We build small demolition machines, sell some and hire out the rest to firms that refurbish flats. Crews still break out tiles, screed, brick and light concrete by hand, so we want a remote-controlled tracked demolition robot with a breaker arm.

1. It travels in an ordinary lift: door 800 mm wide and 2,000 mm high, car 1,100 x 1,400 mm, rated for 630 kg.
2. It weighs no more than 455 kg ready to work.
3. It runs from a 220 V, 13 A household socket at an average draw of up to 2,500 W, and for one hour unplugged.
4. Its chuck reaches 3 m high, and 2 m ahead of the machine's centre.
5. It strikes with at least 15 J, takes our stock of SDS-max chisels (18 mm shank), and carries chisels or spades of up to 5 kg.
6. It can aim to any side without shifting on the floor, and works in corridors 1.2 m wide.
7. It drives at 1.2 km/h on the level, and climbs and parks on 20-degree ramps.
8. Over its whole reach it stays upright on floors up to 5 degrees out of level.
9. The operator stands up to 100 m away. A stop button or a lost radio link halts everything, to performance level d of ISO 13849-1.
10. It lives in concrete dust and spray, and stands outdoors in rain.
11. Our yard fitter can change a broken striking unit in 30 minutes with hand tools.
12. We need 50 a year, at no more than EUR 30,000 each in parts and labour.

We have machining, sheet-metal, welding and paint shops, with outside suppliers for castings, forgings, mouldings, heat treatment, plating, hydraulics and electronics.

---

**1. What the lift and the socket allow**

The socket gives 220 V x 13 A = 2,860 W, which must cover both striking and moving. The lift sets the envelope. I size the drives for 500 kg, more than the allowed mass, so that a heavy build still climbs. On 20 degrees that weight pulls with 500 x 9.81 x sin 20 = 1,680 N.

**2. An electric hammer on a hydraulic arm**

A hydraulic breaker that takes 15 L/min at 10 MPa uses 2.5 kW by itself and leaves almost nothing for the arm. A bought 1,300 W electric hammer gives 19 J, already has the SDS-max chuck, and costs no development.

The arm stays hydraulic. Electric screw actuators would take every blow in their threads, while cylinders take it in oil and are held by valves.

**3. A battery between socket and peaks**

Pump motor (1,500 W) and hammer (1,300 W) come to 2,800 W before losses, and to more than the socket gives with them, so both run from a 51.2 V, 62 Ah battery that the mains recharges. It stores 3,174 Wh. At about 300 Wh/L its cells take 10.6 L of the 14.8 L case. At 32 kg it sits at the tail, opposite the arm.

The two-stage pump displaces 1.7 + 4.6 cm3. At 3,200 rpm that is 20 L/min. Above 3.8 MPa the large stage unloads and 5 L/min remain, up to 14 MPa. The small stage then needs 1.7 x 14 / 2 pi = 3.8 N m of the motor's 4.5. The price is that the axes slow down at full force.

**4. Tracks without gearboxes**

- Each belt is 180 mm wide, and the pair measures 710 mm outside.
- A 200 cm3 orbital motor drives each ten-tooth sprocket directly. The ramp needs 1,680 x 0.115 / 2 = 97 N m a side; the motor is rated at 270 and its spring-applied brake at 400.
- One turn moves 720 mm, so 200 degrees per second gives 1.4 km/h and takes 13 L/min for both tracks.
- Reversing at rated torque pulls the idler with 2 x 270 / 0.115 = 4.7 kN. The recoil spring is caged at 5.4 kN, so it yields to a stone but not to the drive at rated torque.

**5. Turning without end**

Hoses across the slew would limit its angle, so a five-way rotary union carries the travel oil and the motors' leak oil through the middle. A 73:1 worm drive locks itself and needs no brake; a spur drive would. Its 32 cm3 motor gives 51 N m at 10 MPa, or about 900 N m at the turret if a quarter survives the losses.

**6. Two links and a tilting tool**

- Foot to elbow is 922 mm, elbow to wrist 993 mm and wrist to chuck 925 mm, from a foot 800 mm above the floor. A third link would add a cylinder and weight at the far end for reach that nobody asked for.
- Boom and forearm share one cylinder size: 55 mm bore, 32 mm rod, 360 mm stroke. It pushes with 23.8 kN at 10 MPa and 33.3 kN at 14. With the arm level I estimate 0.77 kN m at the elbow. At the shortest lever, 127 mm, that takes 6 kN.
- The boom cylinder's pins can stand at most 926 mm apart, but the cylinder would open to 952 and pass dead centre. A 48 mm stop tube ends it at 904.
- A 40 mm cylinder tilts the tool through rockers and a link, which gives 130 degrees of swing.
- The forearm is 80 x 80 x 4 mm tube in S355. With its cylinder stalled at the best lever, 33.3 kN x 0.233 m puts 7.8 kN on the wrist, and about 160 MPa in the tube where the elbow's side plates end, against a yield of 355; fatigue at their welds is still to be worked out.

**7. Joints that survive hire**

The nine main pins are 25 mm, hardened 42CrMo4 in greased bronze bushes. At 33.3 kN they see 37 MPa in double shear, but bending governs: about 280 MPa in the boom cylinder's pins, even if the grease hole lay in line with the load. The steel yields at about 750; fatigue at that hole needs its own sum. Flats in a welded keeper stop each pin turning in its fork, so wear stays in the bushes.

**8. Holding the hammer**

Bolted solid, the hammer would send each blow into the wrist. Instead its barrel is clamped in 3 mm rubber liners. A plate on its rear pushes against a 20 mm rubber buffer, and two rebound rings catch the return. Two steel sleeves take the side load. This softens the blows; it does not isolate them.

**9. Keeping dust and water out**

Hood, roof and sides form one welded shell of 2 mm aluminium sheet on four bolts. With its panels and hatch it weighs about 9 kg; in steel it would weigh 27. The price is that it dents sooner, and that wet concrete dust attacks it where the paint is chipped. The toothed washers that earth it cut through the paint too, so they are set in contact grease. Fans draw air through filter mats. Gutters behind the air slots in the side panels and the camera-lead slots in the rear cover lead water out again. The control board sits in a gasketed steel box.

**10. Stopping, and not tipping**

Outriggers would not fit a corridor, so reach is limited by control. Tilt sensors and the slew encoder give the pose, and cylinder pressures give the force at the chuck. Any move that leaves under 5 degrees to tipping is stopped, and feed is eased at about 500 N. To the sides and rear the chuck is held within 2 m of the centre, and to the rear closer still on a sloping floor.

The receiver's stop contacts, a roof button and a rear button lie in series in both channels of a safety relay. It drops the main contactor and the valve supply. The raised boom covers the roof button, hence the rear one.

**Making it, 50 a year**

- Frames and arm: laser-cut S355 plate and sawn tube, welded. Castings would need patterns that 50 machines hardly repay. Slew seats are faced, and pin bores reamed, after welding.
- Shell, tank and boxes: laser-cut sheet, aluminium 5754 for the shell and DC01 for the rest, with straight bends and corner seams left for the welder.
- Pins, bosses, rollers and cylinder parts: turned. Rods are ground and chromed.
- Hammer clamp: milled from flat bar. Buffer and rings: cut from rubber sheet.
- Bought: belts, motors, slew drive, union, pump, valves, battery, hammer, cameras and electronics.

**Assembly and service**

1. Weld, machine and paint the frames; fit slew drive, rollers, idlers, motors and belts.
2. Bolt on turret frame, union and slew motor; join the travel hoses, then close the belly plate.
3. Fit valves and pipes, boom cylinder, pump, tank, cooler, battery and electronics.
4. Pin on the boom, then lower the fitted shell over it.
5. Pin on forearm, cylinders and cradle. Lay the remaining hoses and cables, fill, bleed, and close the side panels.

Hoses are clamped to boom and forearm, with a free loop at the elbow. Cables loop over it and run on inside the forearm. The battery slides out at the rear. The hammer comes away after two clamp screws, two sleeve screws and a plug.

**Check against the brief**

1. Lift: met. With the turret straight and the chisel out, about 735 of 800 mm wide over the side cameras, 1,875 of 2,000 mm high, and 1,280 of 1,400 mm long parked, or 1,380 with the tool camera's aerial unfolded, so the aerial is folded for the lift.
2. Mass: missed. I estimate 470 kg before oil, hoses and cables, though the aluminium shell saves 18. The lift still carries it. Boom, forearm and cradle must lose what plate their loads allow: 15 kg, and as much again as oil, hoses and cables weigh. That has to be worked out section by section, and the model below doesn't have it. If the machine still passes 455 kg then, the buyer has to say whether that will do.
3. Power: to be tested. Worn to 80%, the battery needs 2,500 / 0.8 = 3,125 Wh when new, and has 3,174. That leaves 61 minutes at 2,500 W, where 50 Ah would leave 49. At the end of a charge the charger gives 58.4 x 45 = 2,628 W, so it draws over 2,500 W, and over the socket's 2,860 if it is less than 92% efficient. Its current has to be set lower.
4. Reach: met, about 3.4 m high against 3, and 2.3 m ahead against 2.
5. Blow and shank: met, 19 J and SDS-max. The 5 kg tool is included in the arm loads.
6. Aiming: met in a room, as slew is endless, but missed in a 1.2 m corridor. There the body can turn, with a 530 mm radius, but the parked arm reaches about 830 mm from the centre. How far it can work sideways there is to be tested. The walls stand 600 mm from the centre, so a tighter fold has to be worked out, and the tool camera moved inward, for swinging round between them; the model has neither.
7. Travel: 1.4 km/h by calculation. Torque and brakes suffice for 20 degrees; grip is to be tested. The ramp also shifts a centre of gravity 0.55 m up by 0.55 x tan 20 = 0.20 m toward the track ends, 0.31 m behind the centre; tipping there, arm parked, has yet to be worked out.
8. Stability: missed at full reach. I estimate tipping at 8.4 degrees with the arm fully out sideways, before feed force. A 5-degree floor leaves 3.4 of them, so the controller stops the arm short. Within 2 m of reach I estimate 10 degrees, still to be tested. This is the machine's tightest limit. The aluminium shell takes 18 x 0.43 = 7.7 kg m from what holds the machine down, and the 6 kg that the battery has over a 50 Ah one give back 6 x 0.64 = 3.8; together they cost about half a degree. Point 4 asks for 2 m, so to the sides the controller holds the chuck within that on any floor; 10 - 5 leaves 5 degrees there, which is the controller's own limit, with nothing spare. Feeding upward there, 500 N tips with 500 x 1.645 = 823 N m against 470 x 9.81 x 0.55 x tan 10 = 447, so the controller has to ease that feed far sooner. The rear is worse: the tracks end 312 mm behind the centre, against 355 mm to the sides. With the centre of gravity about 0.55 m up, those 43 mm cost about 4.5 degrees, so to the rear I estimate tipping at about 4 degrees at full reach and 5.5 at 2 m. On a 5-degree floor the machine would fall over at full reach to the rear, so the controller has to stop the chuck well short of 2 m there. The buyer hasn't yet said whether that is enough; if not, the tracks must reach further back. Tipping has to be worked out anew at the final mass, and the machine may not be released before that sum.
9. Control: the radio is rated for 300 m. Level d is to be validated for the whole chain.
10. Dust and rain: to be tested. The battery hatch's 24 air slots have neither gutter nor mat, and must get a hood against rain first.
11. Hammer change: to be timed, with the four screws that move the rear plate to the new hammer.
12. Cost: not costed, which has to be done before release. The bought hammer, the shared cylinder size and plate instead of castings serve it.

One more weak spot: the tank has no cleaning cover, and is flushed through its fill coupling. It needs a bolted cover, which isn't in the model yet.

design.py (build123d, millimetres) builds the pieces and their assembly, and ends with product, the parts list, where each made piece names the folder of its shop programs. Its other words: bodies: what moves as one, the first standing still; joins: how the copies of a body hold; joints: a tree, each at 0 in the pose drawn; stops: copies that meet at the end of a range; loops: pins that close a linkage; couples: gears, screws, belts and cables; rolls: how it runs on the floor; springs: their two ends; cables: drawn only; order: each copy with the way it comes from, and how far; show: about six seconds of the product at work; along: threaded on before the wire is fixed; yearly: how many are made in a year; spec: the ratings, loads, sizes and flows of such a product; drives: what moves each axis; tools: tool points with their payload. Part 1 of 6:

FILE: design.py
"""Compact tracked demolition robot with an electric hammer: two tracks, slew, boom, forearm and tool tilt, all hydraulic."""

import math
from functools import cache

from build123d import *


# ---------------------------------------------------------------- axes and pose
SLEW_POSE, BOOM_POSE, ELBOW_POSE, TOOL_POSE = -6, 5, -66, 78
FOOT = (-80, 800)  # on the turret
BOOM_CYLINDER_BASE = (274, 385)  # on the turret
ELBOW, BOOM_CYLINDER_PIN, ARM_CYLINDER_BASE = (-62, 920), (150, 350), (42, 160)  # on the boom, from its foot
ARM_CYLINDER_PIN, TOOL_CYLINDER_BASE = (214, 93), (232, 285)  # on the forearm, from the elbow
BEAM_OFFSET = 190
ROCKER_PIVOT, WRIST = (875, BEAM_OFFSET), (975, BEAM_OFFSET)
LINK_PIN = (15, -172)  # on the tool carrier, from the wrist
ROCKER_L, LINK_L = 220, 253

# ---------------------------------------------------------------- fits and stock holes
CLEAR = {3: 3.4, 4: 4.5, 5: 5.5, 6: 6.6, 8: 9, 10: 11, 12: 13.5, 16: 17.5}
PIN_BORE, PIN_PLAY, PIN_PROUD = 25, 0.05, 0.5
BUSH_SEAT, BUSH_PRESS, BUSH_FLANGE_D, BUSH_FLANGE_T = 32, 0.06, 42, 2.5
BUSH_BORE = PIN_BORE + 0.04  # the press closes it to the pin's bore
WELD_PLAY = 0.4
EDGE_BREAK = 0.3  # on the cut edges that a hand meets; where it is milled or tumbled it is not drawn
TAP_DRILLS = {4: 3.3, 5: 4.2, 6: 5, 8: 6.8, 10: 8.5, 12: 10.5, 16: 14, 18: 16.5, 20: 18.5, 24: 22.5}  # M12, and all from M18, are fine, 1.5
TAP_RUN_OUT = 5
G14, G38, G12, G34 = 13.16, 16.66, 20.96, 26.44  # ISO 228 pipe threads G1/4, G3/8, G1/2 and G3/4
PIPE_PITCHES = {G14: 1.337, G38: 1.337, G12: 1.814, G34: 1.814}
PORT_THREAD = 12  # ISO 1179: the stud of each G1/4 and G3/8 fitting
BEVEL_LAND = 1  # where a boss passes a tube's wall, the hole is bevelled at 45 degrees down to this, and the weld fills it
UP, DOWN = (Align.CENTER, Align.CENTER, Align.MIN), (Align.CENTER, Align.CENTER, Align.MAX)
SIDES = (-1, 1)  # right, left


def link_frame(parent, at, angle=0):
    """A frame in the arm's plane: at (x, z) of its parent, lifted by angle."""
    return parent * Pos(at[0], 0, at[1]) * Rot(0, -angle, 0)


TURRET = Rot(0, 0, SLEW_POSE)
BOOM = link_frame(TURRET, FOOT, BOOM_POSE)
FOREARM = link_frame(BOOM, ELBOW, ELBOW_POSE)
TOOL = link_frame(FOREARM, WRIST, TOOL_POSE)


def on_turret(frame, at):
    p = (TURRET.inverse() * link_frame(frame, at)).position
    return p.X, p.Z


def heading(a, b):
    return math.degrees(math.atan2(b[1] - a[1], b[0] - a[0]))


def polar(r, angle):
    return r * math.cos(math.radians(angle)), r * math.sin(math.radians(angle))


def apex(a, b, opposite):
    """The angle between two sides of a triangle."""
    return math.degrees(math.acos((a**2 + b**2 - opposite**2) / (2 * a * b)))


def bolt_circle(d, count, start=0):
    return [polar(d / 2, start + 360 * k / count) for k in range(count)]


def corners(x, y, at=(0, 0)):
    return [(at[0] + i * x, at[1] + j * y) for i in SIDES for j in SIDES]


_pivot, _pin = on_turret(FOREARM, ROCKER_PIVOT), on_turret(TOOL, LINK_PIN)
ROCKER = link_frame(TURRET, _pivot, heading(_pivot, _pin) + apex(ROCKER_L, math.dist(_pivot, _pin), LINK_L))
KNUCKLE = on_turret(ROCKER, (ROCKER_L, 0))
LINK = link_frame(TURRET, KNUCKLE, heading(KNUCKLE, _pin))


# ---------------------------------------------------------------- sketches and sheet-metal features
def outline(points, plane=Plane.XY, holes=()):
    """A polygon through (x, y) or (x, y, corner radius), less round holes (x, y, d)."""
    with BuildSketch(plane) as sketch:
        Polygon(*[p[:2] for p in points], align=None)
        for x, y, *radius in points:
            if radius:
                fillet(sketch.vertices().sort_by_distance((x, y, 0))[0], radius[0])
        for x, y, d in holes:
            with Locations((x, y)):
                Circle(d / 2, mode=Mode.SUBTRACT)
    return sketch.sketch


def window(x0, x1, y0, y1, r=0):
    return [(x, y, r) if r else (x, y) for x, y in ((x0, y0), (x1, y0), (x1, y1), (x0, y1))]


def drilled(places, d):
    return [(x, y, d) for x, y in places]


def half_section(steps):
    """The half section of a round piece from (diameter, z) corners, to be revolved about Z."""
    return outline([(d / 2, z) for d, z in steps], Plane.XZ)


def blind_hole(d, depth):
    """What a drill of 118 degrees takes out below z = 0."""
    with BuildPart() as hole:
        revolve(half_section([(0, 0), (d, 0), (d, -depth), (0, -depth - d / 2 * math.tan(math.radians(31)))]), Axis.Z)
    return hole.part


def blind_thread(d, depth):
    """The thread, and the tap drill's hole beyond it."""
    with BuildPart() as hole:
        Cylinder(d / 2, depth, align=DOWN)
        add(blind_hole(TAP_DRILLS[d], depth + TAP_RUN_OUT))
    return hole.part


def bevelled_hole(width, wall):
    """A boss's hole through both walls of a square tube, along z."""
    d, face = BOSS_D + WELD_PLAY, width / 2
    half = [(0, face), (d + 2 * (wall - BEVEL_LAND), face), (d, face - wall + BEVEL_LAND)]
    with BuildPart() as hole:
        revolve(half_section(half + [(d, -z) for d, z in half[::-1]]), Axis.Z)
    return hole.part


def bent_section(line, t, r, plane=Plane.XZ):
    """The section of a bent sheet along its middle line, with inside radius r."""
    points = [Vector(*p) for p in line]
    ways = [(b - a).normalized() for a, b in zip(points, points[1:])]
    faces = []
    for side in SIDES:
        face = []
        for point, before, after in zip(points, [ways[0], *ways], [*ways, ways[-1]]):
            corner = point + Vector(-(before + after).Y, (before + after).X) * (side * t / 2 / (1 + before.dot(after)))
            turn = before.cross(after).Z * side
            face.append((corner.X, corner.Y) if abs(turn) < 1e-9 else (corner.X, corner.Y, r if turn > 0 else r + t))
        faces.append(face)
    return outline(faces[0] + faces[1][::-1], plane)


def edges_of(loop):
    return list(zip(loop, loop[1:] + loop[:1]))


def normal_of(loop):
    return sum((Vector(a).cross(Vector(b)) for a, b in edges_of(loop)), Vector()).normalized()


def facet_plane(loop):
    return Plane(loop[0], x_dir=Vector(loop[1]) - Vector(loop[0]), z_dir=normal_of(loop))


def folded(skin, bends, t, r, alone=None, edge_break=0):
    """Sheet metal under the facets of a skin (corners anticlockwise from outside): the listed pairs are bent, and where other facets meet, a corner seam is left.
    edge_break: the chamfer round the outer face."""
    joined = {frozenset(pair) for pair in bends}
    solids, lines = [], {}
    for name in dict.fromkeys([alone] if alone else sum(bends, ())):
        loop, normal, rim = skin[name], normal_of(skin[name]), []
        for a, b in edges_of(loop):
            way, back = (Vector(b) - Vector(a)).normalized(), 0
            other = next((n for n in skin if (b, a) in edges_of(skin[n])), None)
            if other:
                angle = math.atan2(normal.cross(normal_of(skin[other])).dot(way), normal.dot(normal_of(skin[other])))
                depth = t * (angle > 0)
                back = (depth + r) * math.tan(abs(angle) / 2) if frozenset((name, other)) in joined else depth * math.tan(abs(angle) / 2) + 0.1
            rim.append((Vector(a), way, normal.cross(way), back, other, angle if other else 0))
        ends = []
        for (_, _, inward_0, back_0, *_), (corner, _, inward, back, *_) in zip(rim[-1:] + rim, rim):
            c = inward_0.dot(inward)
            meet = None if c > 0.9999 else corner + (inward_0 * (back_0 - c * back) + inward * (back - c * back_0)) / (1 - c * c)
            ends.append((corner + inward_0 * back_0, corner + inward * back) if meet is None else (meet, meet))
        for (_, start), (end, _), (_, way, _, _, other, angle) in zip(ends, ends[1:] + ends, rim):
            lines[name, other] = start, end, way, angle
        points = [p for pair in ends for p in (pair if (pair[0] - pair[1]).length > 1e-6 else pair[:1])]
        facet = Solid.extrude(Face(Wire.make_polygon(points)), -normal * t)
        if edge_break:
            middles = [(lines[name, other][0] + lines[name, other][1]) / 2 for other in skin if frozenset((name, other)) in joined]
            cut = [e for e in facet.faces().sort_by(Axis((0, 0, 0), normal))[-1].edges() if e.length > 2 * t and all(e.distance_to(p) > 0.01 for p in middles)]
            facet = facet.chamfer(edge_break, None, cut)
        solids.append(facet)
    for first, second in bends:
        start, end, way, angle = lines[first, second]
        far, near = ((p - start).dot(way) for p in lines[second, first][:2])
        a, b = start + way * max(0, near), start + way * min((end - start).length, far)
        normal = normal_of(skin[first])
        axis = Axis(a - normal * (r + t), way) if angle > 0 else Axis(a + normal * r, -way)
        solids.append(Solid.revolve(Face(Wire.make_polygon([a, b, b - normal * t, a - normal * t])), abs(math.degrees(angle)), axis))
    return solids[0].fuse(*solids[1:], tol=1e-5).clean() if bends else solids[0]


def with_left(skin):
    """The facets named right, and their mirror images named left."""
    return skin | {name.replace("right", "left"): [(x, -y, z) for x, y, z in loop[::-1]] for name, loop in skin.items() if "right" in name}


def across(*points):
    """A facet that spans the middle, from its corners on the right."""
    return [*points, *[(x, -y, z) for x, y, z in points[::-1]]]


# ---------------------------------------------------------------- undercarriage
TRACK_W, TRACK_Y, LINK_PITCH, TRACK_LINKS, TEETH = 180, 265, 72, 30, 10
BELT_INNER_R, BELT_OUTER_R, AXLE_Z = 106, 123, 135
TRACK_SPAN = (TRACK_LINKS - TEETH) * LINK_PITCH / 2
SPROCKET_X = -312
IDLER_X = SPROCKET_X + TRACK_SPAN
BELT_HOLE_L, BELT_HOLE_W, HORN_H = 38, 28, 17
TRACK_GAP, OUTER_T, INNER_T = 106, 6, 8  # the track frames are welded over spacers as long as the rollers' axles
ROLLER_D, ROLLER_L, ROLLER_TREAD, ROLLER_WAIST = 90, 100, 14, 52
ROLLER_Z = AXLE_Z - BELT_INNER_R + ROLLER_D / 2
ROLLERS = [(-125 + 145 * k, ROLLER_Z) for k in range(3)]
BEARING_BORE, BEARING_D, BEARING_W = 20, 47, 14  # 6204-2RS, sealed on both sides
BEARING_PRESS, AXLE_D, WHEEL_BORE = 0.012, 26, 40  # m5 on the axle, M7 in the wheel; both rings also lie against shoulders
COVER_D, COVER_T, COVER_GAP = 58, 2.9, 1.2  # between each bearing and its plate
IDLER_T, IDLER_HUB_D, IDLER_HUB_L = 25, 65, 82
FORK_GAP, FORK_T, FORK_BACK_X, FORK_BACK_T, FORK_BACK_H = 88, 8, 236, 16, 64
SLIDER_D, SLIDER_L, RECOIL = 24, 9, 20
BULKHEAD_X, BULKHEAD_T, BULKHEAD_LOW, TRACK_TOP_Z, TRACK_TOP_T = -24, 16, 114, 188, 6
TRACK_TOP_X = (-155, 280)
# The recoil spring is caged on its bolt with 5.4 kN, over the 4.7 kN of reversing at rated torque; screwed through the bulkhead
SPRING_WIRE, SPRING_D, SPRING_COILS, SPRING_FREE, SPRING_L = 12, 62, 10, 217, 185
SPRING_SEAT_T, SPRING_SPIGOT, TENSION_BOLT_L = 4, (36, 10), 300
SPRING_TO = FORK_BACK_X - SPRING_SEAT_T
SPRING_FROM = SPRING_TO - SPRING_L
NUT_16 = (24, 14.8, 8)  # across flats; height of the full and of the thin nut
RIB_FROM, RIB_L, RIB_ANGLE, RIB_W = (80, 186), 400, -17, 22
SPROCKET_T, SPROCKET_ROOT_R, SPROCKET_TIP_R, SPROCKET_BORE = 20, BELT_INNER_R, 120, 60
SPROCKET_BOLTS = bolt_circle(82, 6, 30)
HUB_FROM, HUB_TO, HUB_FLANGE_D, HUB_FLANGE_T = -30, 30, 104, 10
SHAFT_D, KEY_W, KEY_TOP, KEYWAY_TOP = 25, 8, 15.5, 15.8  # DIN 6885 key 8 x 7
MOTOR_SPIGOT, MOTOR_SEAT, MOTOR_BOLTS, MOTOR_FLANGE_T, MOTOR_L = 95, 95.4, bolt_circle(125, 4, 45), 12, 190  # a wheel motor's four-bolt flange
MOTOR_PLATE_T, MOTOR_TONGUE_Z, MOTOR_TONGUE_TO = 12, 180, -30  # doubles the inner plate from the motor to inside the centre frame
CENTRE_X, CENTRE_Z, CENTRE_LOW, CENTRE_T = 160, 222, 100, 6
CENTRE_Y = TRACK_Y - TRACK_GAP / 2 - INNER_T
TRAVEL_HOSE_HOLE, GROMMET_D = (113, 145), 44
CASE_DRAIN_Y, DRAIN_GROMMET_D = 62, 28  # each travel motor's case drain hose runs so far off the middle; its grommet passes the hose end
SEAT_D, SEAT_T, SLEW_PILOT, UNION_STEM_D = 240, 14, 100, 54
RING_BOLTS, UNION_BOLTS, SEAT_DRAINS = bolt_circle(170, 8, 22.5), bolt_circle(72, 2), drilled(bolt_circle(84, 2, 90), 10)
CASTLE_NUT, CASTLE_SLOT, HUB_WASHER, SPLIT_PIN = (30, 22), (4.5, 6), (21, 37, 3), (4, 40)  # DIN 935 M20: across flats, high; its slots: wide, deep; ISO 7089; ISO 1234
SPLIT_PIN_Z = HUB_TO + HUB_WASHER[2] + CASTLE_NUT[1] - CASTLE_SLOT[1] + 2.5
STUB_END = HUB_TO + HUB_WASHER[2] + CASTLE_NUT[1] + 3
# The belly plate lies against both walls of the centre frame, steps down under the travel motors and turns up behind them
BELLY_T, BELLY_Y, BELLY_LOW, BELLY_LUG = 4, CENTRE_Y - MOTOR_PLATE_T - 6, 82, (40, 30, 10)
BELLY_FRONT_LUGS = [Pos(CENTRE_X - CENTRE_T - BELLY_LUG[0] / 2, y, CENTRE_LOW) for y in (-160, 0, 160)]
BELLY_REAR_LUGS = [Pos(-236, side * (CENTRE_Y - MOTOR_PLATE_T - BELLY_LUG[0] / 2), BELLY_LOW) * Rot(0, 0, 90) for side in SIDES]
BELLY_DRAINS = drilled(corners(150, 90, (-150, 0)), 12)


def belt_places(offset):
    """One frame for each link of the belt, from the top of the sprocket: x along the belt, z outward from the line between the wheels."""
    places, straight = [], (TRACK_LINKS - TEETH) / 2
    for k in range(TRACK_LINKS):
        half, along = divmod(k + offset, TRACK_LINKS / 2)
        turn = max(along - straight, 0) * 360 / TEETH
        places.append(Pos(TRACK_SPAN / 2, 0, 0) * Rot(0, 180 * half, 0) * Pos(min(along, straight) * LINK_PITCH - TRACK_SPAN / 2, 0, 0) * Rot(0, turn, 0))
    return places


def make_track_belt():
    with BuildPart() as lug:
        extrude(outline([(-5, 20), (5, 20), (6, 44), (25, 66), (18, 74), (0, 56), (-18, 74), (-25, 66), (-6, 44)], Plane.XY.offset(BELT_OUTER_R - 6)), amount=AXLE_Z - BELT_OUTER_R + 7)
    with BuildPart() as horn:
        extrude(outline([(-13, BELT_INNER_R + 3), (13, BELT_INNER_R + 3), (6, BELT_INNER_R - HORN_H), (-6, BELT_INNER_R - HORN_H)], Plane.XZ.offset(BELT_HOLE_W / 2 + 1)), amount=18)
    with BuildPart() as belt:
        with BuildSketch(Plane.XZ):
            with Locations((TRACK_SPAN / 2, 0)):
                SlotCenterToCenter(TRACK_SPAN, 2 * BELT_OUTER_R)
                SlotCenterToCenter(TRACK_SPAN, 2 * BELT_INNER_R, mode=Mode.SUBTRACT)
        extrude(amount=TRACK_W / 2, both=True)
        with Locations(*[place * Pos(0, 0, BELT_INNER_R - 4) for place in belt_places(0)]):
            Box(BELT_HOLE_L, BELT_HOLE_W, 30, align=UP, mode=Mode.SUBTRACT)
        add([place * Rot(0, 0, turn) * horn.part for place in belt_places(0.5) for turn in (0, 180)])
        add([place * Rot(0, 0, turn) * Pos(0, 10, 0) * lug.part for offset, turn in ((0.25, 0), (0.75, 180)) for place in belt_places(offset)])
        with BuildSketch(Plane.XZ):
            with Locations((TRACK_SPAN / 2, 0)):
                SlotCenterToCenter(TRACK_SPAN, 2 * AXLE_Z)
        extrude(amount=TRACK_W, both=True, mode=Mode.INTERSECT)
    return belt.part


def idler_slot():
    return window(IDLER_X - RECOIL - SLIDER_D / 2, IDLER_X + RECOIL + SLIDER_D / 2, AXLE_Z - SLIDER_D / 2 - 0.25, AXLE_Z + SLIDER_D / 2 + 0.25, 10)


def make_outer_track_plate():
    with BuildPart() as plate:
        extrude(outline([(-165, 48, 8), (492, 48, 80), (492, 218, 80), (-160, 218, 8)], Plane.XZ, drilled(ROLLERS, CLEAR[10])), amount=OUTER_T / 2, both=True)
        for opening in (window(-8, 58, 100, 178, 8), idler_slot()):
            extrude(outline(opening, Plane.XZ), amount=OUTER_T, both=True, mode=Mode.SUBTRACT)
    return plate.part


def motor_holes(d):
    return [(SPROCKET_X, AXLE_Z, MOTOR_SEAT)] + [(SPROCKET_X + x, AXLE_Z + z, d) for x, z in MOTOR_BOLTS]


def make_motor_plate():
    root, tongue = -CENTRE_X - 10, (CENTRE_LOW, MOTOR_TONGUE_Z)
    shape = [(-382, 68, 50), (-200, 58, 20), (root, tongue[0], 10), (MOTOR_TONGUE_TO - 60, tongue[0], 20), (MOTOR_TONGUE_TO, sum(tongue) / 2, 12), (MOTOR_TONGUE_TO - 60, tongue[1], 20), (root, tongue[1], 10), (-200, 216, 20), (-382, 202, 50)]
    with BuildPart() as plate:
        extrude(outline(shape, Plane.XZ, motor_holes(10)), amount=MOTOR_PLATE_T / 2, both=True)
    return plate.part


def make_inner_track_plate():
    holes = drilled(ROLLERS, CLEAR[10]) + motor_holes(CLEAR[10])
    with BuildPart() as plate:
        extrude(outline([(-390, 62, 65), (-190, 48), (470, 48, 40), (470, 190, 40), (CENTRE_X + 20, CENTRE_Z + 8), (-CENTRE_X - 20, CENTRE_Z + 8), (-390, 208, 65)], Plane.XZ, holes), amount=INNER_T / 2, both=True)
        extrude(outline(idler_slot(), Plane.XZ), amount=INNER_T, both=True, mode=Mode.SUBTRACT)
    return plate.part


def make_track_top():
    with BuildPart() as top:
        Box(TRACK_TOP_X[1] - TRACK_TOP_X[0], TRACK_GAP, TRACK_TOP_T, align=(Align.MIN, Align.CENTER, Align.MIN))
    return top.part


def make_bulkhead():
    with BuildPart() as plate:
        extrude(outline(window(-TRACK_GAP / 2, TRACK_GAP / 2, BULKHEAD_LOW - AXLE_Z, TRACK_TOP_Z - AXLE_Z), Plane.YZ, [(0, 0, 16)]), amount=BULKHEAD_T)
    return plate.part


def make_track_rib():
    with BuildPart() as rib:
        extrude(outline([(0, 0), (RIB_L, 0), (RIB_L - 25, RIB_W, 10), (25, RIB_W, 10)]), amount=OUTER_T / 2, both=True)
    return rib.part


def make_centre_frame():
    x, z = CENTRE_X - CENTRE_T / 2, CENTRE_Z - CENTRE_T / 2
    hose_y, hose_z = TRAVEL_HOSE_HOLE
    with BuildPart() as frame:
        extrude(bent_section([(-x, CENTRE_LOW), (-x, z), (x, z), (x, CENTRE_LOW)], CENTRE_T, 14), amount=CENTRE_Y, both=True)
        with Locations(Pos(0, 0, CENTRE_Z)):
            for x, y, d in [(0, 0, UNION_STEM_D + 0.3), *SEAT_DRAINS, *drilled(RING_BOLTS, CLEAR[10]), *drilled(UNION_BOLTS, CLEAR[6])]:
                with Locations((x, y)):
                    Hole(d / 2)
        with BuildSketch(Plane.YZ):
            with Locations(*[(side * hose_y, hose_z) for side in SIDES]):
                Circle(GROMMET_D / 2)
            with Locations(*[(side * CASE_DRAIN_Y, hose_z) for side in SIDES]):
                Circle(DRAIN_GROMMET_D / 2)
            with Locations(*[(side * CENTRE_Y, CENTRE_LOW) for side in SIDES]):
                Rectangle(2 * MOTOR_PLATE_T + WELD_PLAY, 2 * (MOTOR_TONGUE_Z - CENTRE_LOW) + WELD_PLAY)
        extrude(amount=-CENTRE_X, mode=Mode.SUBTRACT)
    return frame.part


def make_belly_plate():
    high, low = CENTRE_LOW - BELLY_T / 2, BELLY_LOW - BELLY_T / 2
    with BuildPart() as plate:
        extrude(bent_section([(CENTRE_X, high), (-CENTRE_X - 10, high), (-CENTRE_X - 45, low), (SPROCKET_X - 33, low), (SPROCKET_X - 68, AXLE_Z - 5)], BELLY_T, 6), amount=BELLY_Y, both=True)
        with Locations(*BELLY_FRONT_LUGS, *BELLY_REAR_LUGS):
            Hole(CLEAR[10] / 2)
        for x, y, d in BELLY_DRAINS:
            with Locations((x, y, CENTRE_LOW)):
                Hole(d / 2)
    return plate.part


def make_belly_lug():
    with BuildPart() as lug:
        Box(*BELLY_LUG, align=UP)
        Hole(10 / 2)
    return lug.part


def slew_face(t, bolts):
    """A seat for one side of the slewing bearing, with its pilot bore."""
    with BuildPart() as seat:
        Cylinder(SEAT_D / 2, t, align=UP)
        Hole(SLEW_PILOT / 2)
        with Locations(*bolts):
            Hole(CLEAR[10] / 2)
    return seat.part


def make_slew_seat():
    return slew_face(SEAT_T, RING_BOLTS)


def make_sprocket():
    tooth = [(SPROCKET_ROOT_R - 8, -15), (SPROCKET_TIP_R, -7, 3), (SPROCKET_TIP_R, 7, 3), (SPROCKET_ROOT_R - 8, 15)]
    with BuildPart() as sprocket:
        with BuildSketch():
            Circle(SPROCKET_ROOT_R)
            with PolarLocations(0, TEETH, 90):
                add(outline(tooth))
            with PolarLocations(77, 5, 90):
                Circle(15, mode=Mode.SUBTRACT)
        extrude(amount=SPROCKET_T / 2, both=True)
        Hole(SPROCKET_BORE / 2)
        with Locations(*SPROCKET_BOLTS):
            Hole(8 / 2)
    return sprocket.part


def make_sprocket_hub():
    pilot, face = SPROCKET_BORE - 0.05, SPROCKET_T / 2
    with BuildPart() as hub:
        revolve(half_section([(SHAFT_D, HUB_FROM + 1), (SHAFT_D + 2, HUB_FROM), (pilot - 2, HUB_FROM), (pilot, HUB_FROM + 1), (pilot, face), (HUB_FLANGE_D, face), (HUB_FLANGE_D, face + HUB_FLANGE_T - 1),
                              (HUB_FLANGE_D - 2, face + HUB_FLANGE_T), (56, face + HUB_FLANGE_T), (52, HUB_TO), (SHAFT_D, HUB_TO)]), Axis.Z)
        extrude(outline(window(0, KEYWAY_TOP, -KEY_W / 2, KEY_W / 2)), amount=HUB_TO, both=True, mode=Mode.SUBTRACT)
        with Locations(*SPROCKET_BOLTS):
            Hole(CLEAR[8] / 2)
    return hub.part


def bearing_bore(length):
    """From the lower end up: a seat with its lead-in at each end."""
    seat = BEARING_D - BEARING_PRESS
    half = [(seat + 1, length / 2), (seat, length / 2 - 0.5), (seat, length / 2 - BEARING_W), (WHEEL_BORE, length / 2 - BEARING_W)]
    return [(d, -z) for d, z in half] + half[::-1]


def make_roller():
    half = [(ROLLER_D - 2, ROLLER_L / 2), (ROLLER_D, ROLLER_L / 2 - 1), (ROLLER_D, ROLLER_L / 2 - ROLLER_TREAD), (ROLLER_WAIST, ROLLER_L / 2 - ROLLER_TREAD)]
    with BuildPart() as roller:
        revolve(half_section(bearing_bore(ROLLER_L) + half + [(d, -z) for d, z in half[::-1]]), Axis.Z)
    return roller.part


def make_idler():
    with BuildPart() as idler:
        Cylinder(BELT_INNER_R, IDLER_T)
        Hole((IDLER_HUB_D + WELD_PLAY) / 2)
        with PolarLocations(70, 6):
            Hole(12)
    return idler.part


def make_idler_hub():
    half = [(IDLER_HUB_D - 2, IDLER_HUB_L / 2), (IDLER_HUB_D, IDLER_HUB_L / 2 - 1)]
    with BuildPart() as hub:
        revolve(half_section(bearing_bore(IDLER_HUB_L) + half + [(d, -z) for d, z in half[::-1]]), Axis.Z)
    return hub.part


AXLE_THREAD = 24


def wheel_axle(length, wheel):
    seat, shoulder = BEARING_BORE + BEARING_PRESS, wheel / 2 - BEARING_W
    half = [(0, length / 2), (seat - 1.6, length / 2), (seat, length / 2 - 0.8), (seat, shoulder), (AXLE_D, shoulder)]
    with BuildPart() as axle:
        revolve(half_section(half + [(d, -z) for d, z in half[::-1]]), Axis.Z)
        with Locations(Pos(0, 0, length / 2), Rot(180, 0, 0) * Pos(0, 0, length / 2)):
            add(blind_thread(10, AXLE_THREAD), mode=Mode.SUBTRACT)
    return axle.part


def make_roller_axle():
    return wheel_axle(TRACK_GAP, ROLLER_L)


def make_idler_axle():
    return wheel_axle(FORK_GAP, IDLER_HUB_L)


def make_bearing_cover():
    """It backs the inner ring against side thrust, and its rim shields the seal."""
    bore = BEARING_BORE + 0.15
    with BuildPart() as cover:
        revolve(half_section([(bore, 0), (AXLE_D, 0), (AXLE_D, COVER_GAP), (COVER_D, COVER_GAP), (COVER_D, COVER_T), (bore, COVER_T)]), Axis.Z)
    return cover.part


def make_fork_arm():
    with BuildPart() as arm:
        extrude(outline([(FORK_BACK_X - IDLER_X - 10, -24), (24, -24, 20), (24, 24, 20), (FORK_BACK_X - IDLER_X - 10, 24)], Plane.XZ, [(0, 0, CLEAR[10])]), amount=FORK_T / 2, both=True)
    return arm.part


def make_fork_back():
    with BuildPart() as back:
        extrude(outline(window(-FORK_GAP / 2, FORK_GAP / 2, -FORK_BACK_H / 2, FORK_BACK_H / 2), Plane.YZ, [(0, 0, CLEAR[16])]), amount=FORK_BACK_T)
    return back.part


def make_idler_slider():
    with BuildPart() as slider:
        Cylinder(SLIDER_D / 2, SLIDER_L, align=UP)
        chamfer(slider.edges().filter_by(GeomType.CIRCLE), 0.5)
        Hole(CLEAR[10] / 2)
    return slider.part


def make_recoil_spring():
    with BuildPart() as spring:
        Cylinder(SPRING_D / 2, SPRING_L, align=UP)
        Hole(SPRING_D / 2 - SPRING_WIRE)
    return spring.part


def make_spring_seat():
    d, top = SPRING_SPIGOT[0], SPRING_SEAT_T + SPRING_SPIGOT[1]
    with BuildPart() as seat:
        revolve(half_section([(CLEAR[16], 0), (SPRING_D, 0), (SPRING_D, SPRING_SEAT_T), (d, SPRING_SEAT_T), (d, top - 1), (d - 2, top), (CLEAR[16], top)]), Axis.Z)
    return seat.part


def make_tension_bolt():
    with BuildPart() as bolt:
        with BuildSketch():
            RegularPolygon(NUT_16[0] / 2, 6, major_radius=False)
        extrude(amount=10)
        Cylinder(16 / 2, TENSION_BOLT_L, align=DOWN)
    return bolt.part


MOTOR_FACE = TRACK_GAP / 2
TRAVEL_PORTS = [(44, 0, z) for z in (-86, -112, CASE_DRAIN_Y + MOTOR_FACE - TRACK_Y)]  # A, B, and L, which drains case and brake; they face forward, under the belt and the turret's sweep


def make_travel_motor():
    """Orbital motor, brake valve and spring-applied brake in line; it passes its seat from outboard, and its mounting face is z = 0."""
    body, seat, nose = MOTOR_SPIGOT - 1, -INNER_T - MOTOR_PLATE_T, MOTOR_FACE + HUB_FROM - 1
    with BuildPart() as motor:
        revolve(half_section([(0, -MOTOR_L), (body - 10, -MOTOR_L), (body, 5 - MOTOR_L), (body, seat - 1), (MOTOR_SPIGOT, seat), (MOTOR_SPIGOT, MOTOR_FLANGE_T), (62, MOTOR_FLANGE_T), (58, nose), (36.2, nose), (36.2, -40), (0, -40)]), Axis.Z)
        extrude(outline(window(-56, 56, -56, 56, 12), holes=drilled(MOTOR_BOLTS, CLEAR[10]) + [(0, 0, 40)]), amount=MOTOR_FLANGE_T, dir=(0, 0, 1))
        with Locations(*[Pos(port) * Rot(0, 90, 0) for port in TRAVEL_PORTS]):
            Cylinder(12, 5, align=UP, mode=Mode.SUBTRACT)
    return motor.part


def make_travel_motor_shaft():
    shoulder, neck, end = MOTOR_FACE + HUB_FROM, MOTOR_FACE + HUB_TO - 3, MOTOR_FACE + STUB_END
    with BuildPart() as shaft:
        revolve(half_section([(0, -39.9), (36, -39.9), (36, shoulder), (SHAFT_D - 0.03, shoulder), (SHAFT_D - 0.03, neck), (20, neck), (20, end), (0, end)]), Axis.Z)
        extrude(outline(window(0, KEY_TOP, -KEY_W / 2 + 0.02, KEY_W / 2 - 0.02), Plane.XY.offset(shoulder + 6)), amount=45)
        with Locations(Pos(0, 0, MOTOR_FACE + SPLIT_PIN_Z) * Rot(0, 90, 0)):
            Hole(SPLIT_PIN[0] / 2)
    return shaft.part


def make_castle_nut():
    flats, high = CASTLE_NUT
    with BuildPart() as nut:
        with BuildSketch():
            RegularPolygon(flats / 2, 6, major_radius=False, rotation=30)
        extrude(amount=high)
        with Locations((0, 0, high)):
            with PolarLocations(0, 3, 0, 180):
                Box(2 * flats, *CASTLE_SLOT, align=DOWN, mode=Mode.SUBTRACT)
        Hole(20 / 2)
    return nut.part


def make_split_pin():
    """It lies along x, with its eye at one flat of the nut and its legs spread over the other."""
    r, flat = SPLIT_PIN[0] / 2 - 0.15, CASTLE_NUT[0] / 2
    with BuildPart() as pin:
        Cylinder(r, 2 * flat + 3, rotation=(0, 90, 0))
        with Locations((flat + 3.6, 0, 0)):
            Torus(2.6, r / 2)
        with Locations((-flat - 0.1 - r / 2, 0, 0)):
            Box(r, 2 * (SPLIT_PIN[1] - 2 * flat), 2 * r)
    return pin.part


# ---------------------------------------------------------------- slew drive and rotary union
DECK_Z, DECK_T = 348, 8
DECK_TOP = DECK_Z + DECK_T
PAD_T, SLEW_SPIGOT = 8, (SLEW_PILOT - 0.1, 4)
SLEW_Z, SLEW_SPLIT, SLEW_TOP, SLEW_RATIO = CENTRE_Z + SEAT_T, 278, DECK_Z - PAD_T, 73
# The drive takes its motor upright, through bevel gears 1:1. Motor and encoder stand in the turret's channel; what hangs under the deck is cast iron, and stays 13 inside the belts at any slew
WORM_OFFSET, WORM_Z, WORM_D, INPUT_X, PINION_D, PINION_HEAD = 108, 305, 34, -130, 24, (30, 8)
WORM_L = 2 * math.sqrt(INPUT_X**2 - WORM_OFFSET**2)
INPUT = Pos(INPUT_X, 0, SLEW_TOP)  # the motor's seat
WORM = Pos(INPUT_X, 0, WORM_Z) * Rot(0, 0, math.degrees(math.asin(WORM_OFFSET / -INPUT_X))) * Rot(0, 90, 0)  # z runs along it, from the pinion's axis
HOUSING_BOLTS, SLEW_THREAD = bolt_circle(215, 8, 22.5), 17
SLEW_MOTOR_D, SLEW_MOTOR_L, SLEW_MOTOR_BOLTS, SLEW_MOTOR_SPIGOT, SLEW_FLANGE_T, SLEW_SHAFT, ENCODER = 60, 112, bolt_circle(80, 2, 90), (50, 3), 10, (16, 26), (36, 38)
PORT_STAGGER = (18, 40)  # from each port A to its port B: along the face, and up
SLEW_PORTS = [Plane((side * PORT_STAGGER[0] / 2, -SLEW_MOTOR_D / 2, 76 + side * PORT_STAGGER[1] / 2), x_dir=(0, 0, 1), z_dir=(0, -1, 0)).location for side in SIDES]
UNION_D, UNION_LOW, UNION_TOP, UNION_FLANGE_T, UNION_HOLE = 64, 122, 400, 10, 90
UNION_LEVELS = [(190, 120), (164, 120), (138, 145)]  # the stem's ports A, B and L: height, and angle to each side; both ports L open into the fifth way
UNION_PORTS = [Pos(x, y, UNION_TOP) for y in (14, -14) for x in (-14, 14)]  # right track A and B, left track A and B
UNION_DRAIN = Pos(0, UNION_D / 2 - 3, UNION_TOP - 22) * Rot(-90, 0, 0)  # the fifth way leaves the spindle by a flat on its left
MOUNT_H, TORQUE_ARM_T, UNION_MOUNTS = 20, 6, bolt_circle(132, 2)  # the union's spindle floats on two rubber mounts, which only turn it


def make_slew_ring():
    pilot, depth = SLEW_SPIGOT
    with BuildPart() as ring:
        revolve(half_section([(UNION_HOLE, SLEW_Z - depth), (pilot, SLEW_Z - depth), (pilot, SLEW_Z), (230, SLEW_Z), (230, SLEW_SPLIT - 0.1), (160, SLEW_SPLIT - 0.1),
                              (160, WORM_Z - 14), (179, WORM_Z - 14), (179, WORM_Z + 14), (UNION_HOLE, WORM_Z + 14)]), Axis.Z)
        with Locations(*[(x, y, SLEW_Z) for x, y in RING_BOLTS]):
            Cylinder(10 / 2, 20, align=UP, mode=Mode.SUBTRACT)
    return ring.part


def oval_flange(grown=0):
    """The outline of the slew motor's two-bolt flange."""
    r, ear = SLEW_MOTOR_D / 2 + grown, 11 + grown
    slant = math.asin((r - ear) / SLEW_MOTOR_BOLTS[0][1])
    x, y = r / math.cos(slant), r / math.sin(slant)
    return [(x, 0, r), (0, y, ear), (-x, 0, r), (0, -y, ear)]


def motor_opening():
    """In deck and pad. The rear of the channel drains through it."""
    return outline(oval_flange(2), Plane((INPUT_X, 0, 0)))


def make_slew_housing():
    height = SLEW_TOP - SLEW_SPLIT
    with BuildPart() as housing:
        with Locations((0, 0, SLEW_SPLIT)):
            Cylinder(125, height, align=UP)
        with Locations((0, 0, SLEW_TOP)):
            Cylinder(SLEW_SPIGOT[0] / 2, SLEW_SPIGOT[1], align=UP)
        extrude(outline(oval_flange(2), Plane(INPUT)), amount=-height)
        with Locations(WORM):
            Cylinder(WORM_Z - SLEW_SPLIT - 1, WORM_L, align=UP)
            Cylinder(WORM_D / 2 + 0.1, WORM_L - 10, align=UP, mode=Mode.SUBTRACT)
        with Locations((INPUT_X, 0, WORM_Z - 0.1)):
            Cylinder(PINION_HEAD[0] / 2 + 0.1, PINION_HEAD[1] + 0.2, align=UP, mode=Mode.SUBTRACT)
        with Locations(INPUT):
            CounterBoreHole(PINION_D / 2 + 0.1, SLEW_MOTOR_SPIGOT[0] / 2, SLEW_MOTOR_SPIGOT[1] + 0.5, SLEW_TOP - WORM_Z + 0.1)
            with Locations(*SLEW_MOTOR_BOLTS):
                Cylinder(8 / 2, SLEW_THREAD, align=DOWN, mode=Mode.SUBTRACT)
        revolve(half_section([(0, SLEW_SPLIT), (160.2, SLEW_SPLIT), (160.2, WORM_Z - 14.1), (181, WORM_Z - 14.1), (181, WORM_Z + 14.1), (UNION_HOLE, WORM_Z + 14.1), (UNION_HOLE, DECK_Z), (0, DECK_Z)]), Axis.Z, mode=Mode.SUBTRACT)
        with Locations(*[(x, y, SLEW_TOP) for x, y in HOUSING_BOLTS]):
            Cylinder(10 / 2, SLEW_THREAD, align=DOWN, mode=Mode.SUBTRACT)
    return housing.part


def make_slew_encoder():
    with BuildPart() as encoder:
        Cylinder(ENCODER[0] / 2, ENCODER[1], align=UP)
        chamfer(encoder.edges().sort_by(Axis.Z)[-1], 2)
    return encoder.part


def make_slew_pad():
    with BuildPart() as pad:
        add(slew_face(PAD_T, HOUSING_BOLTS))
        extrude(motor_opening(), amount=PAD_T, both=True, mode=Mode.SUBTRACT)
    return pad.part


def keyed_shaft(d, length, play=0):
    """A shaft end or its bore, with a flat, from z = 0 up."""
    with BuildPart() as shaft:
        Cylinder((d + play) / 2, length, align=UP)
        with Locations((d / 2 - 1.5 + play / 2, 0, 0)):
            Box(4, d, length, align=(Align.MIN, Align.CENTER, Align.MIN), mode=Mode.SUBTRACT)
    return shaft.part


def make_slew_worm():
    start = PINION_HEAD[0] / 2 + 0.2
    with BuildPart() as worm:
        with Locations((0, 0, start)):
            Cylinder(WORM_D / 2, WORM_L - 10.1 - start, align=UP)
    return worm.part


def make_slew_pinion():
    top = -SLEW_MOTOR_SPIGOT[1] - 1
    with BuildPart() as pinion:
        with Locations((0, 0, top)):
            Cylinder(PINION_D / 2, SLEW_TOP + top - WORM_Z, align=DOWN)
        with Locations((0, 0, WORM_Z - SLEW_TOP)):
            Cylinder(PINION_HEAD[0] / 2, PINION_HEAD[1], align=UP)
        with Locations((0, 0, top - SLEW_SHAFT[1])):
            add(keyed_shaft(*SLEW_SHAFT, 0.04), mode=Mode.SUBTRACT)
    return pinion.part


def make_slew_motor():
    with BuildPart() as motor:
        Cylinder(SLEW_MOTOR_D / 2, SLEW_MOTOR_L, align=UP)
        extrude(outline(oval_flange(), holes=drilled(SLEW_MOTOR_BOLTS, CLEAR[8])), amount=SLEW_FLANGE_T, dir=(0, 0, 1))
        Cylinder(SLEW_MOTOR_SPIGOT[0] / 2 - 0.03, SLEW_MOTOR_SPIGOT[1], align=DOWN)
        extrude(outline(window(-21, 21, -SLEW_MOTOR_D / 2, 0), Plane.XY.offset(SLEW_MOTOR_L)), amount=70, dir=(0, 0, -1))
        with Locations(*SLEW_PORTS):
            Hole(G14 / 2, PORT_THREAD + 1)
        with Locations((0, 0, 40)):
            Cylinder(10.1, 40 + SLEW_MOTOR_SPIGOT[1], align=DOWN, mode=Mode.SUBTRACT)
    return motor.part


def make_slew_motor_shaft():
    face = -SLEW_MOTOR_SPIGOT[1]
    with BuildPart() as shaft:
        with Locations((0, 0, face)):
            Cylinder(10, 39.9 - face, align=UP)
        with Locations((0, 0, face - SLEW_SHAFT[1])):
            add(keyed_shaft(*SLEW_SHAFT))
    return shaft.part


def make_union_body():
    """Its stem hangs through the centre frame, with a port to each side on three levels."""
    with BuildPart() as body:
        revolve(half_section([(0, UNION_LOW), (UNION_STEM_D - 2, UNION_LOW), (UNION_STEM_D, UNION_LOW + 1), (UNION_STEM_D, CENTRE_Z), (UNION_D, CENTRE_Z), (UNION_D, 340), (44.2, 340), (44.2, 260), (0, 260)]), Axis.Z)
        extrude(outline(window(-43, 43, -12, 12, 10), Plane.XY.offset(CENTRE_Z), drilled(UNION_BOLTS, 6)), amount=UNION_FLANGE_T)
        with Locations(*[union_port(side, *level) for side in SIDES for level in UNION_LEVELS]):
            Cylinder(11, 4, align=UP, mode=Mode.SUBTRACT)
    return body.part


def union_port(side, z, angle):
    return Rot(0, 0, side * angle) * Pos(UNION_STEM_D / 2 - 3, 0, z) * Rot(0, 90, 0)


def make_union_spindle():
    with BuildPart() as spindle:
        revolve(half_section([(0, 260.1), (44, 260.1), (44, 340.1), (UNION_D, 340.1), (UNION_D, UNION_TOP - 2), (UNION_D - 4, UNION_TOP), (0, UNION_TOP)]), Axis.Z)
        extrude(outline(window(-81, 81, -15, 15, 12), Plane.XY.offset(DECK_TOP + MOUNT_H), drilled(UNION_MOUNTS, CLEAR[8])), amount=TORQUE_ARM_T)
        with Locations(UNION_DRAIN):
            Cylinder(14, 4, align=UP, mode=Mode.SUBTRACT)
        with Locations(*UNION_PORTS, UNION_DRAIN):
            Hole(G14 / 2, PORT_THREAD + 1)
    return spindle.part


KICK_X, KICK_ANGLE, DECK_FRONT, DECK_Y, DECK_R = -211, 12, 302, 346, 20
KICK = Pos(KICK_X, 0, DECK_Z) * Rot(0, KICK_ANGLE, 0) * Pos(0, 0, DECK_T)  # on the deck's raised tail, which runs toward -x
KICK_L = 186
CHANNEL_Y, TOWER_T, TOWER_BOSS_L, TOWER_REAR, TOWER_CUT = 70, 6, 30, -294, (-172, 600)
NOSE_T, NOSE_TOP, NOSE_LOW = 8, 395, 282
SHELL_BOLTS, SHELL_LUG_T, CLINCH_HOLES = [(-192, 374), (273, 374)], 10, {4: 5.4, 5: 6.4}
EARTH_POINTS, DECK_EARTH, TAG_T = [(-240, 690), (-240, 662)], (-160, 92), 1.6
TOWER_SLOPE, DRAIN_D, DECK_DRAINS = (655, 617), 14, [(150, -45), (150, 45), (240, 0)]  # the channel is closed behind and to the left, and drains through its floor
TOWER_GLANDS, ENCODER_GLAND, PIN_ACCESS_D = [(20, 490), (-110, 505)], (-55, 520), 43
TOWER_WINDOWS, TOWER_WINDOW = [(x, 448) for x in (-90, 50)], (122, 140, 14)
PUMP_AXIS, PUMP_X, BRACKET_T = (-268, 458), 12, 6
PUMP_MOUNTS = corners(40, 52, (PUMP_X - 62, PUMP_AXIS[0]))
MANIFOLD_AT, MANIFOLD, VALVE_PITCH = (-20, -155), (270, 70, 80), 40
MANIFOLD_SCREWS = corners(128, 21, (MANIFOLD_AT[0], MANIFOLD_AT[1] - 6))
COOLER_AT, COOLER = (234, -212), (44, 200, 270)
COOLER_SCREWS = [(COOLER_AT[0], COOLER_AT[1] + side * 112) for side in SIDES]
BATTERY_AT, BATTERY, BATTERY_FOOT, GUIDE_T = (-98, 0), (150, 480, 205), (124, 540, 8), 8
BATTERY_SCREWS = corners(45, 255, BATTERY_AT)
INVERTER_AT, INVERTER = (15, 228), (280, 200, 90)
RACK_X, RACK_Y, RACK_H, RACK_T, RACK_FOOT = (-155, 185), (112, 338), 112, 3, 32
RACK_SCREWS = [(x, y) for x in (RACK_X[0] - 20, RACK_X[1] + 20) for y in (RACK_Y[0] + 25, RACK_Y[1] - 25)]

TANK_X, TANK_Z, TANK_DEEP, TANK_T, TANK_BACK_T = (-45, 194), (577, 770), 162, 2, 3
TANK_SCREWS = [(x, z) for x in (TANK_X[0] - 18, TANK_X[1] + 18) for z in (TANK_Z[0] + 63, TANK_Z[1] - 35)]
BOX_AT, BOX, BOX_T = (90, 700), (290, 190, 132), 2
BOX_SCREWS = corners(132, 80)
ROUTER_AT, ROUTER = (-205, 730), (110, 100, 36)
TILT_SENSOR, TURRET_SENSOR_AT = (44, 36, 22), (-112, 562)


def ear_screws(size, at=(0, 0), count=2):
    """Where the screws of a cased unit stand: on ears at both ends."""
    return corners(size[0] / 2 + 8, size[1] / 2 - 20, at) if count == 4 else [(at[0] + side * (size[0] / 2 + 8), at[1]) for side in SIDES]


def make_deck():
    tail = polar(KICK_L, 180 - KICK_ANGLE)
    middle = (KICK_X + DECK_T / 2 * math.tan(math.radians(KICK_ANGLE / 2)), DECK_Z + DECK_T / 2)
    holes = ((CLEAR[10], HOUSING_BOLTS), (UNION_HOLE, [(0, 0)]), (DRAIN_D, DECK_DRAINS), (8, PUMP_MOUNTS + UNION_MOUNTS + COOLER_SCREWS),
             (6, MANIFOLD_SCREWS + [DECK_EARTH]), (5, RACK_SCREWS + ear_screws(INVERTER, INVERTER_AT, 4)))
    with BuildPart() as deck:
        extrude(bent_section([(DECK_FRONT, middle[1]), middle, (middle[0] + tail[0], middle[1] + tail[1])], DECK_T, DECK_R), amount=DECK_Y, both=True)
        for d, places in holes:
            with Locations(*[(x, y, DECK_TOP) for x, y in places]):
                Hole(d / 2, DECK_T + 1)
        with Locations(*[KICK * Pos(x, y, 0) for x, y in BATTERY_SCREWS]):
            Hole(8 / 2, DECK_T + 1)
        extrude(motor_opening(), amount=DECK_TOP, both=True, mode=Mode.SUBTRACT)
    return deck.part


def tower_plate(holes):
    under = SHELL_T + 1
    shape = [(TOWER_CUT[0], DECK_TOP), (DECK_FRONT, DECK_TOP), (DECK_FRONT, NOSE_TOP + 1), (BODY_FRONT - under, NOSE_TOP + 9), (BODY_FRONT - under, BROW_Z - 2), (brow_x(HOOD_Z) - 1, HOOD_Z - under),
             (step_x(HOOD_Z) - 1, HOOD_Z - under), (STEP_X - 1, ROOF_Z - under), (TOWER_REAR, ROOF_Z - under), (TOWER_REAR, TOWER_CUT[1] + 40, 20), (*TOWER_CUT, 30)]
    with BuildPart() as plate:
        extrude(outline(shape, Plane.XZ, [(*FOOT, BOSS_D + WELD_PLAY), (*BOOM_CYLINDER_BASE, PIN_ACCESS_D), *holes]), amount=TOWER_T / 2, both=True)
    return plate.part


def make_tower_right():
    with BuildPart() as plate:
        add(tower_plate(drilled(TANK_SCREWS + EARTH_POINTS, 6)))
        with BuildSketch(Plane.XZ):
            with Locations(*TOWER_WINDOWS):
                RectangleRounded(*TOWER_WINDOW)
        extrude(amount=TOWER_T, both=True, mode=Mode.SUBTRACT)
    return plate.part


def make_tower_left():
    return tower_plate(drilled([(BOX_AT[0] + x, BOX_AT[1] + z) for x, z in BOX_SCREWS] + ear_screws(ROUTER, ROUTER_AT) + ear_screws(TILT_SENSOR, TURRET_SENSOR_AT), 5) + drilled(TOWER_GLANDS, 20) + drilled([ENCODER_GLAND], 12))


def make_tower_back():
    """It shuts the channel off from the battery, and braces the towers against the slew's side load."""
    rear, front = TOWER_REAR + TOWER_T / 2, TOWER_CUT[0] + TOWER_T / 2
    with BuildPart() as back:
        extrude(bent_section([(rear, ROOF_Z - SHELL_T - 1), (rear, TOWER_SLOPE[0]), (front, TOWER_SLOPE[1]), (front, DECK_TOP)], TOWER_T, 10), amount=CHANNEL_Y - TOWER_T, both=True)
    return back.part


def make_battery_guide():
    """It leads the battery's foot in, and stops it over its screw holes."""
    stop, side, mouth = BATTERY_AT[0] + BATTERY_FOOT[0] / 2, BATTERY_FOOT[1] / 2 + 0.5, 8 - KICK_L
    with BuildPart() as guide:
        extrude(outline([(mouth, side + 8), (mouth + 30, side), (stop, side), (stop, side - 26), (stop + 18, side - 26), (stop + 18, side + 18, 8), (mouth, side + 18)]), amount=GUIDE_T / 2, both=True)
    return guide.part


def make_nose_plate():
    with BuildPart() as nose:
        half = [(100, NOSE_LOW, 10), (160, DECK_Z - 8, 6), (160, NOSE_TOP, 4)]
        extrude(outline(half + [(-y, z, r) for y, z, r in half[::-1]], Plane.YZ), amount=NOSE_T)
    return nose.part


def make_cylinder_lug():
    x, z = BOOM_CYLINDER_BASE
    with BuildPart() as lug:
        extrude(outline([(x - 100, DECK_TOP), (DECK_FRONT, DECK_TOP), (DECK_FRONT, z + 34, 26), (x - 22, z + 34, 26), (x - 100, DECK_TOP + 10)], Plane.XZ, [(x, z, PIN_BORE)]), amount=CHEEK_T / 2, both=True)
    return lug.part


def make_shell_lug():
    with BuildPart() as lug:
        extrude(outline([(-15, DECK_TOP - SHELL_BOLTS[0][1]), (15, DECK_TOP - SHELL_BOLTS[0][1]), (15, 15, 10), (-15, 15, 10)], Plane.XZ, [(0, 0, 10)]), amount=SHELL_LUG_T / 2, both=True)
    return lug.part


# ---------------------------------------------------------------- hydraulic power unit
PUMP = Pos(PUMP_X, *PUMP_AXIS) * Rot(0, 90, 0) * Rot(0, 0, 90)  # z runs from the motor's face to the pump, y up
BELL_FLANGE_D, BELL_FLANGE_T, BELL_D, BELL_L, BELL_BORE, MOTOR_PILOT, PUMP_PILOT = 134, 10, 92, 72, 48, 70, 32
BELL_BOLTS, PUMP_BOLTS, BELL_THREAD = bolt_circle(115, 4, 45), bolt_circle(72, 2), 18
SUCTION_END = (30, 35)  # at strainer and pump the hose is crimped on a 19 mm tail: across, long
PUMP_L, PUMP_INLET, PUMP_OUTLET = 94, (30 + SUCTION_END[1], -24, 76), (-37, -22, 50)
TANK_BOSS_D, SUCTION_BOSS_D, TANK_BOSS_L, BAFFLE_X, BAFFLE_GAP = 32, 38, 16, 105, 45
TANK_PORTS = {  # z points out of the tank; what is serviced faces the side panel
    "Suction strainer": Pos(PUMP_X + BELL_L + PUMP_INLET[2], -44, TANK_Z[0]) * Rot(180, 0, 0), "Drain plug": Pos(TANK_X[0] + 25, -136, TANK_Z[0]) * Rot(180, 0, 0), "Breather": Pos(TANK_X[0] + 55, -110, TANK_Z[1]),
    **{name: Pos(x, -TANK_DEEP, z) * Rot(90, 0, 0) for name, x, z in (("Return filter", 60, 680), ("Fill coupling", -15, 610), ("Sight glass", -15, 740))}}
CASE_DRAIN_BOSS_D, CASE_DRAIN_PORT = 24, TANK_PORTS["Fill coupling"] * Pos(0, 45)  # the travel motors' leak oil enters under the lowest oil level, across the baffle from the strainer
FILTER_AXIS, FILTER_PORT = 46, 44
MAIN_PORT_L, MAIN_PORT_THREAD, PUMP_PORT = 10, 14, Pos(PUMP_OUTLET) * Rot(0, -90, 0)  # the main lines have G3/8 ports
TANK_Y = CHANNEL_Y + TANK_BACK_T


def make_pump_bracket():
    x, z = PUMP_X + BELL_FLANGE_T + BRACKET_T / 2, DECK_TOP + MOUNT_H + BRACKET_T / 2
    with BuildPart() as bracket:
        extrude(bent_section([(PUMP_X - 118, z), (x, z), (x, PUMP_AXIS[1] + 60)], BRACKET_T, 8), amount=68, both=True)
        with Locations(Pos(0, -PUMP_AXIS[0], 0) * PUMP * Pos(0, 0, BELL_FLANGE_T + BRACKET_T)):
            Hole(BELL_D / 2 + 1, BRACKET_T + 0.1)
            with Locations(*BELL_BOLTS):
                Hole(CLEAR[8] / 2, BRACKET_T + 0.1)
        with Locations(*[(x, y - PUMP_AXIS[0], z) for x, y in PUMP_MOUNTS]):
            Hole(CLEAR[8] / 2)
    return bracket.part


def make_rubber_mount():
    with BuildPart() as mount:
        Cylinder(15, MOUNT_H, align=UP)
        Cylinder(8 / 2, DECK_T, align=DOWN)
        with Locations((0, 0, MOUNT_H)):
            Cylinder(8 / 2, 12, align=DOWN, mode=Mode.SUBTRACT)
    return mount.part


def make_pump_bell():
    with BuildPart() as bell:
        revolve(half_section([(MOTOR_PILOT + 1, 0), (BELL_FLANGE_D, 0), (BELL_FLANGE_D, BELL_FLANGE_T), (BELL_D, BELL_FLANGE_T), (BELL_D, BELL_L - 1), (BELL_D - 2, BELL_L), (PUMP_PILOT + 1, BELL_L),
                              (PUMP_PILOT, BELL_L - 0.5), (PUMP_PILOT, BELL_L - 8), (BELL_BORE, BELL_L - 8), (BELL_BORE, 4), (MOTOR_PILOT, 4), (MOTOR_PILOT, 0.5)]), Axis.Z)
        with Locations(*BELL_BOLTS):
            Hole(CLEAR[8] / 2)
        with Locations(*[(x, y, BELL_L) for x, y in PUMP_BOLTS]):
            add(blind_thread(8, BELL_THREAD), mode=Mode.SUBTRACT)
    return bell.part


def make_pump_motor():
    with BuildPart() as motor:
        extrude(outline(window(-58, 58, -58, 58, 22)), amount=-170, dir=(0, 0, 1))
        with Locations((0, 0, -20)):
            with PolarLocations(58, 4):
                with GridLocations(1, 12, 1, 5):
                    Box(10, 6, 135, align=DOWN, mode=Mode.SUBTRACT)
        Cylinder(MOTOR_PILOT / 2 - 0.03, 3, align=UP)
        with Locations((0, 66, -120)):
            Box(60, 30, 60)
        with Locations(*BELL_BOLTS):
            Cylinder(8 / 2, 18, align=DOWN, mode=Mode.SUBTRACT)
        with Locations((0, 0, 3)):
            Cylinder(10.1, 150, align=DOWN, mode=Mode.SUBTRACT)
    return motor.part
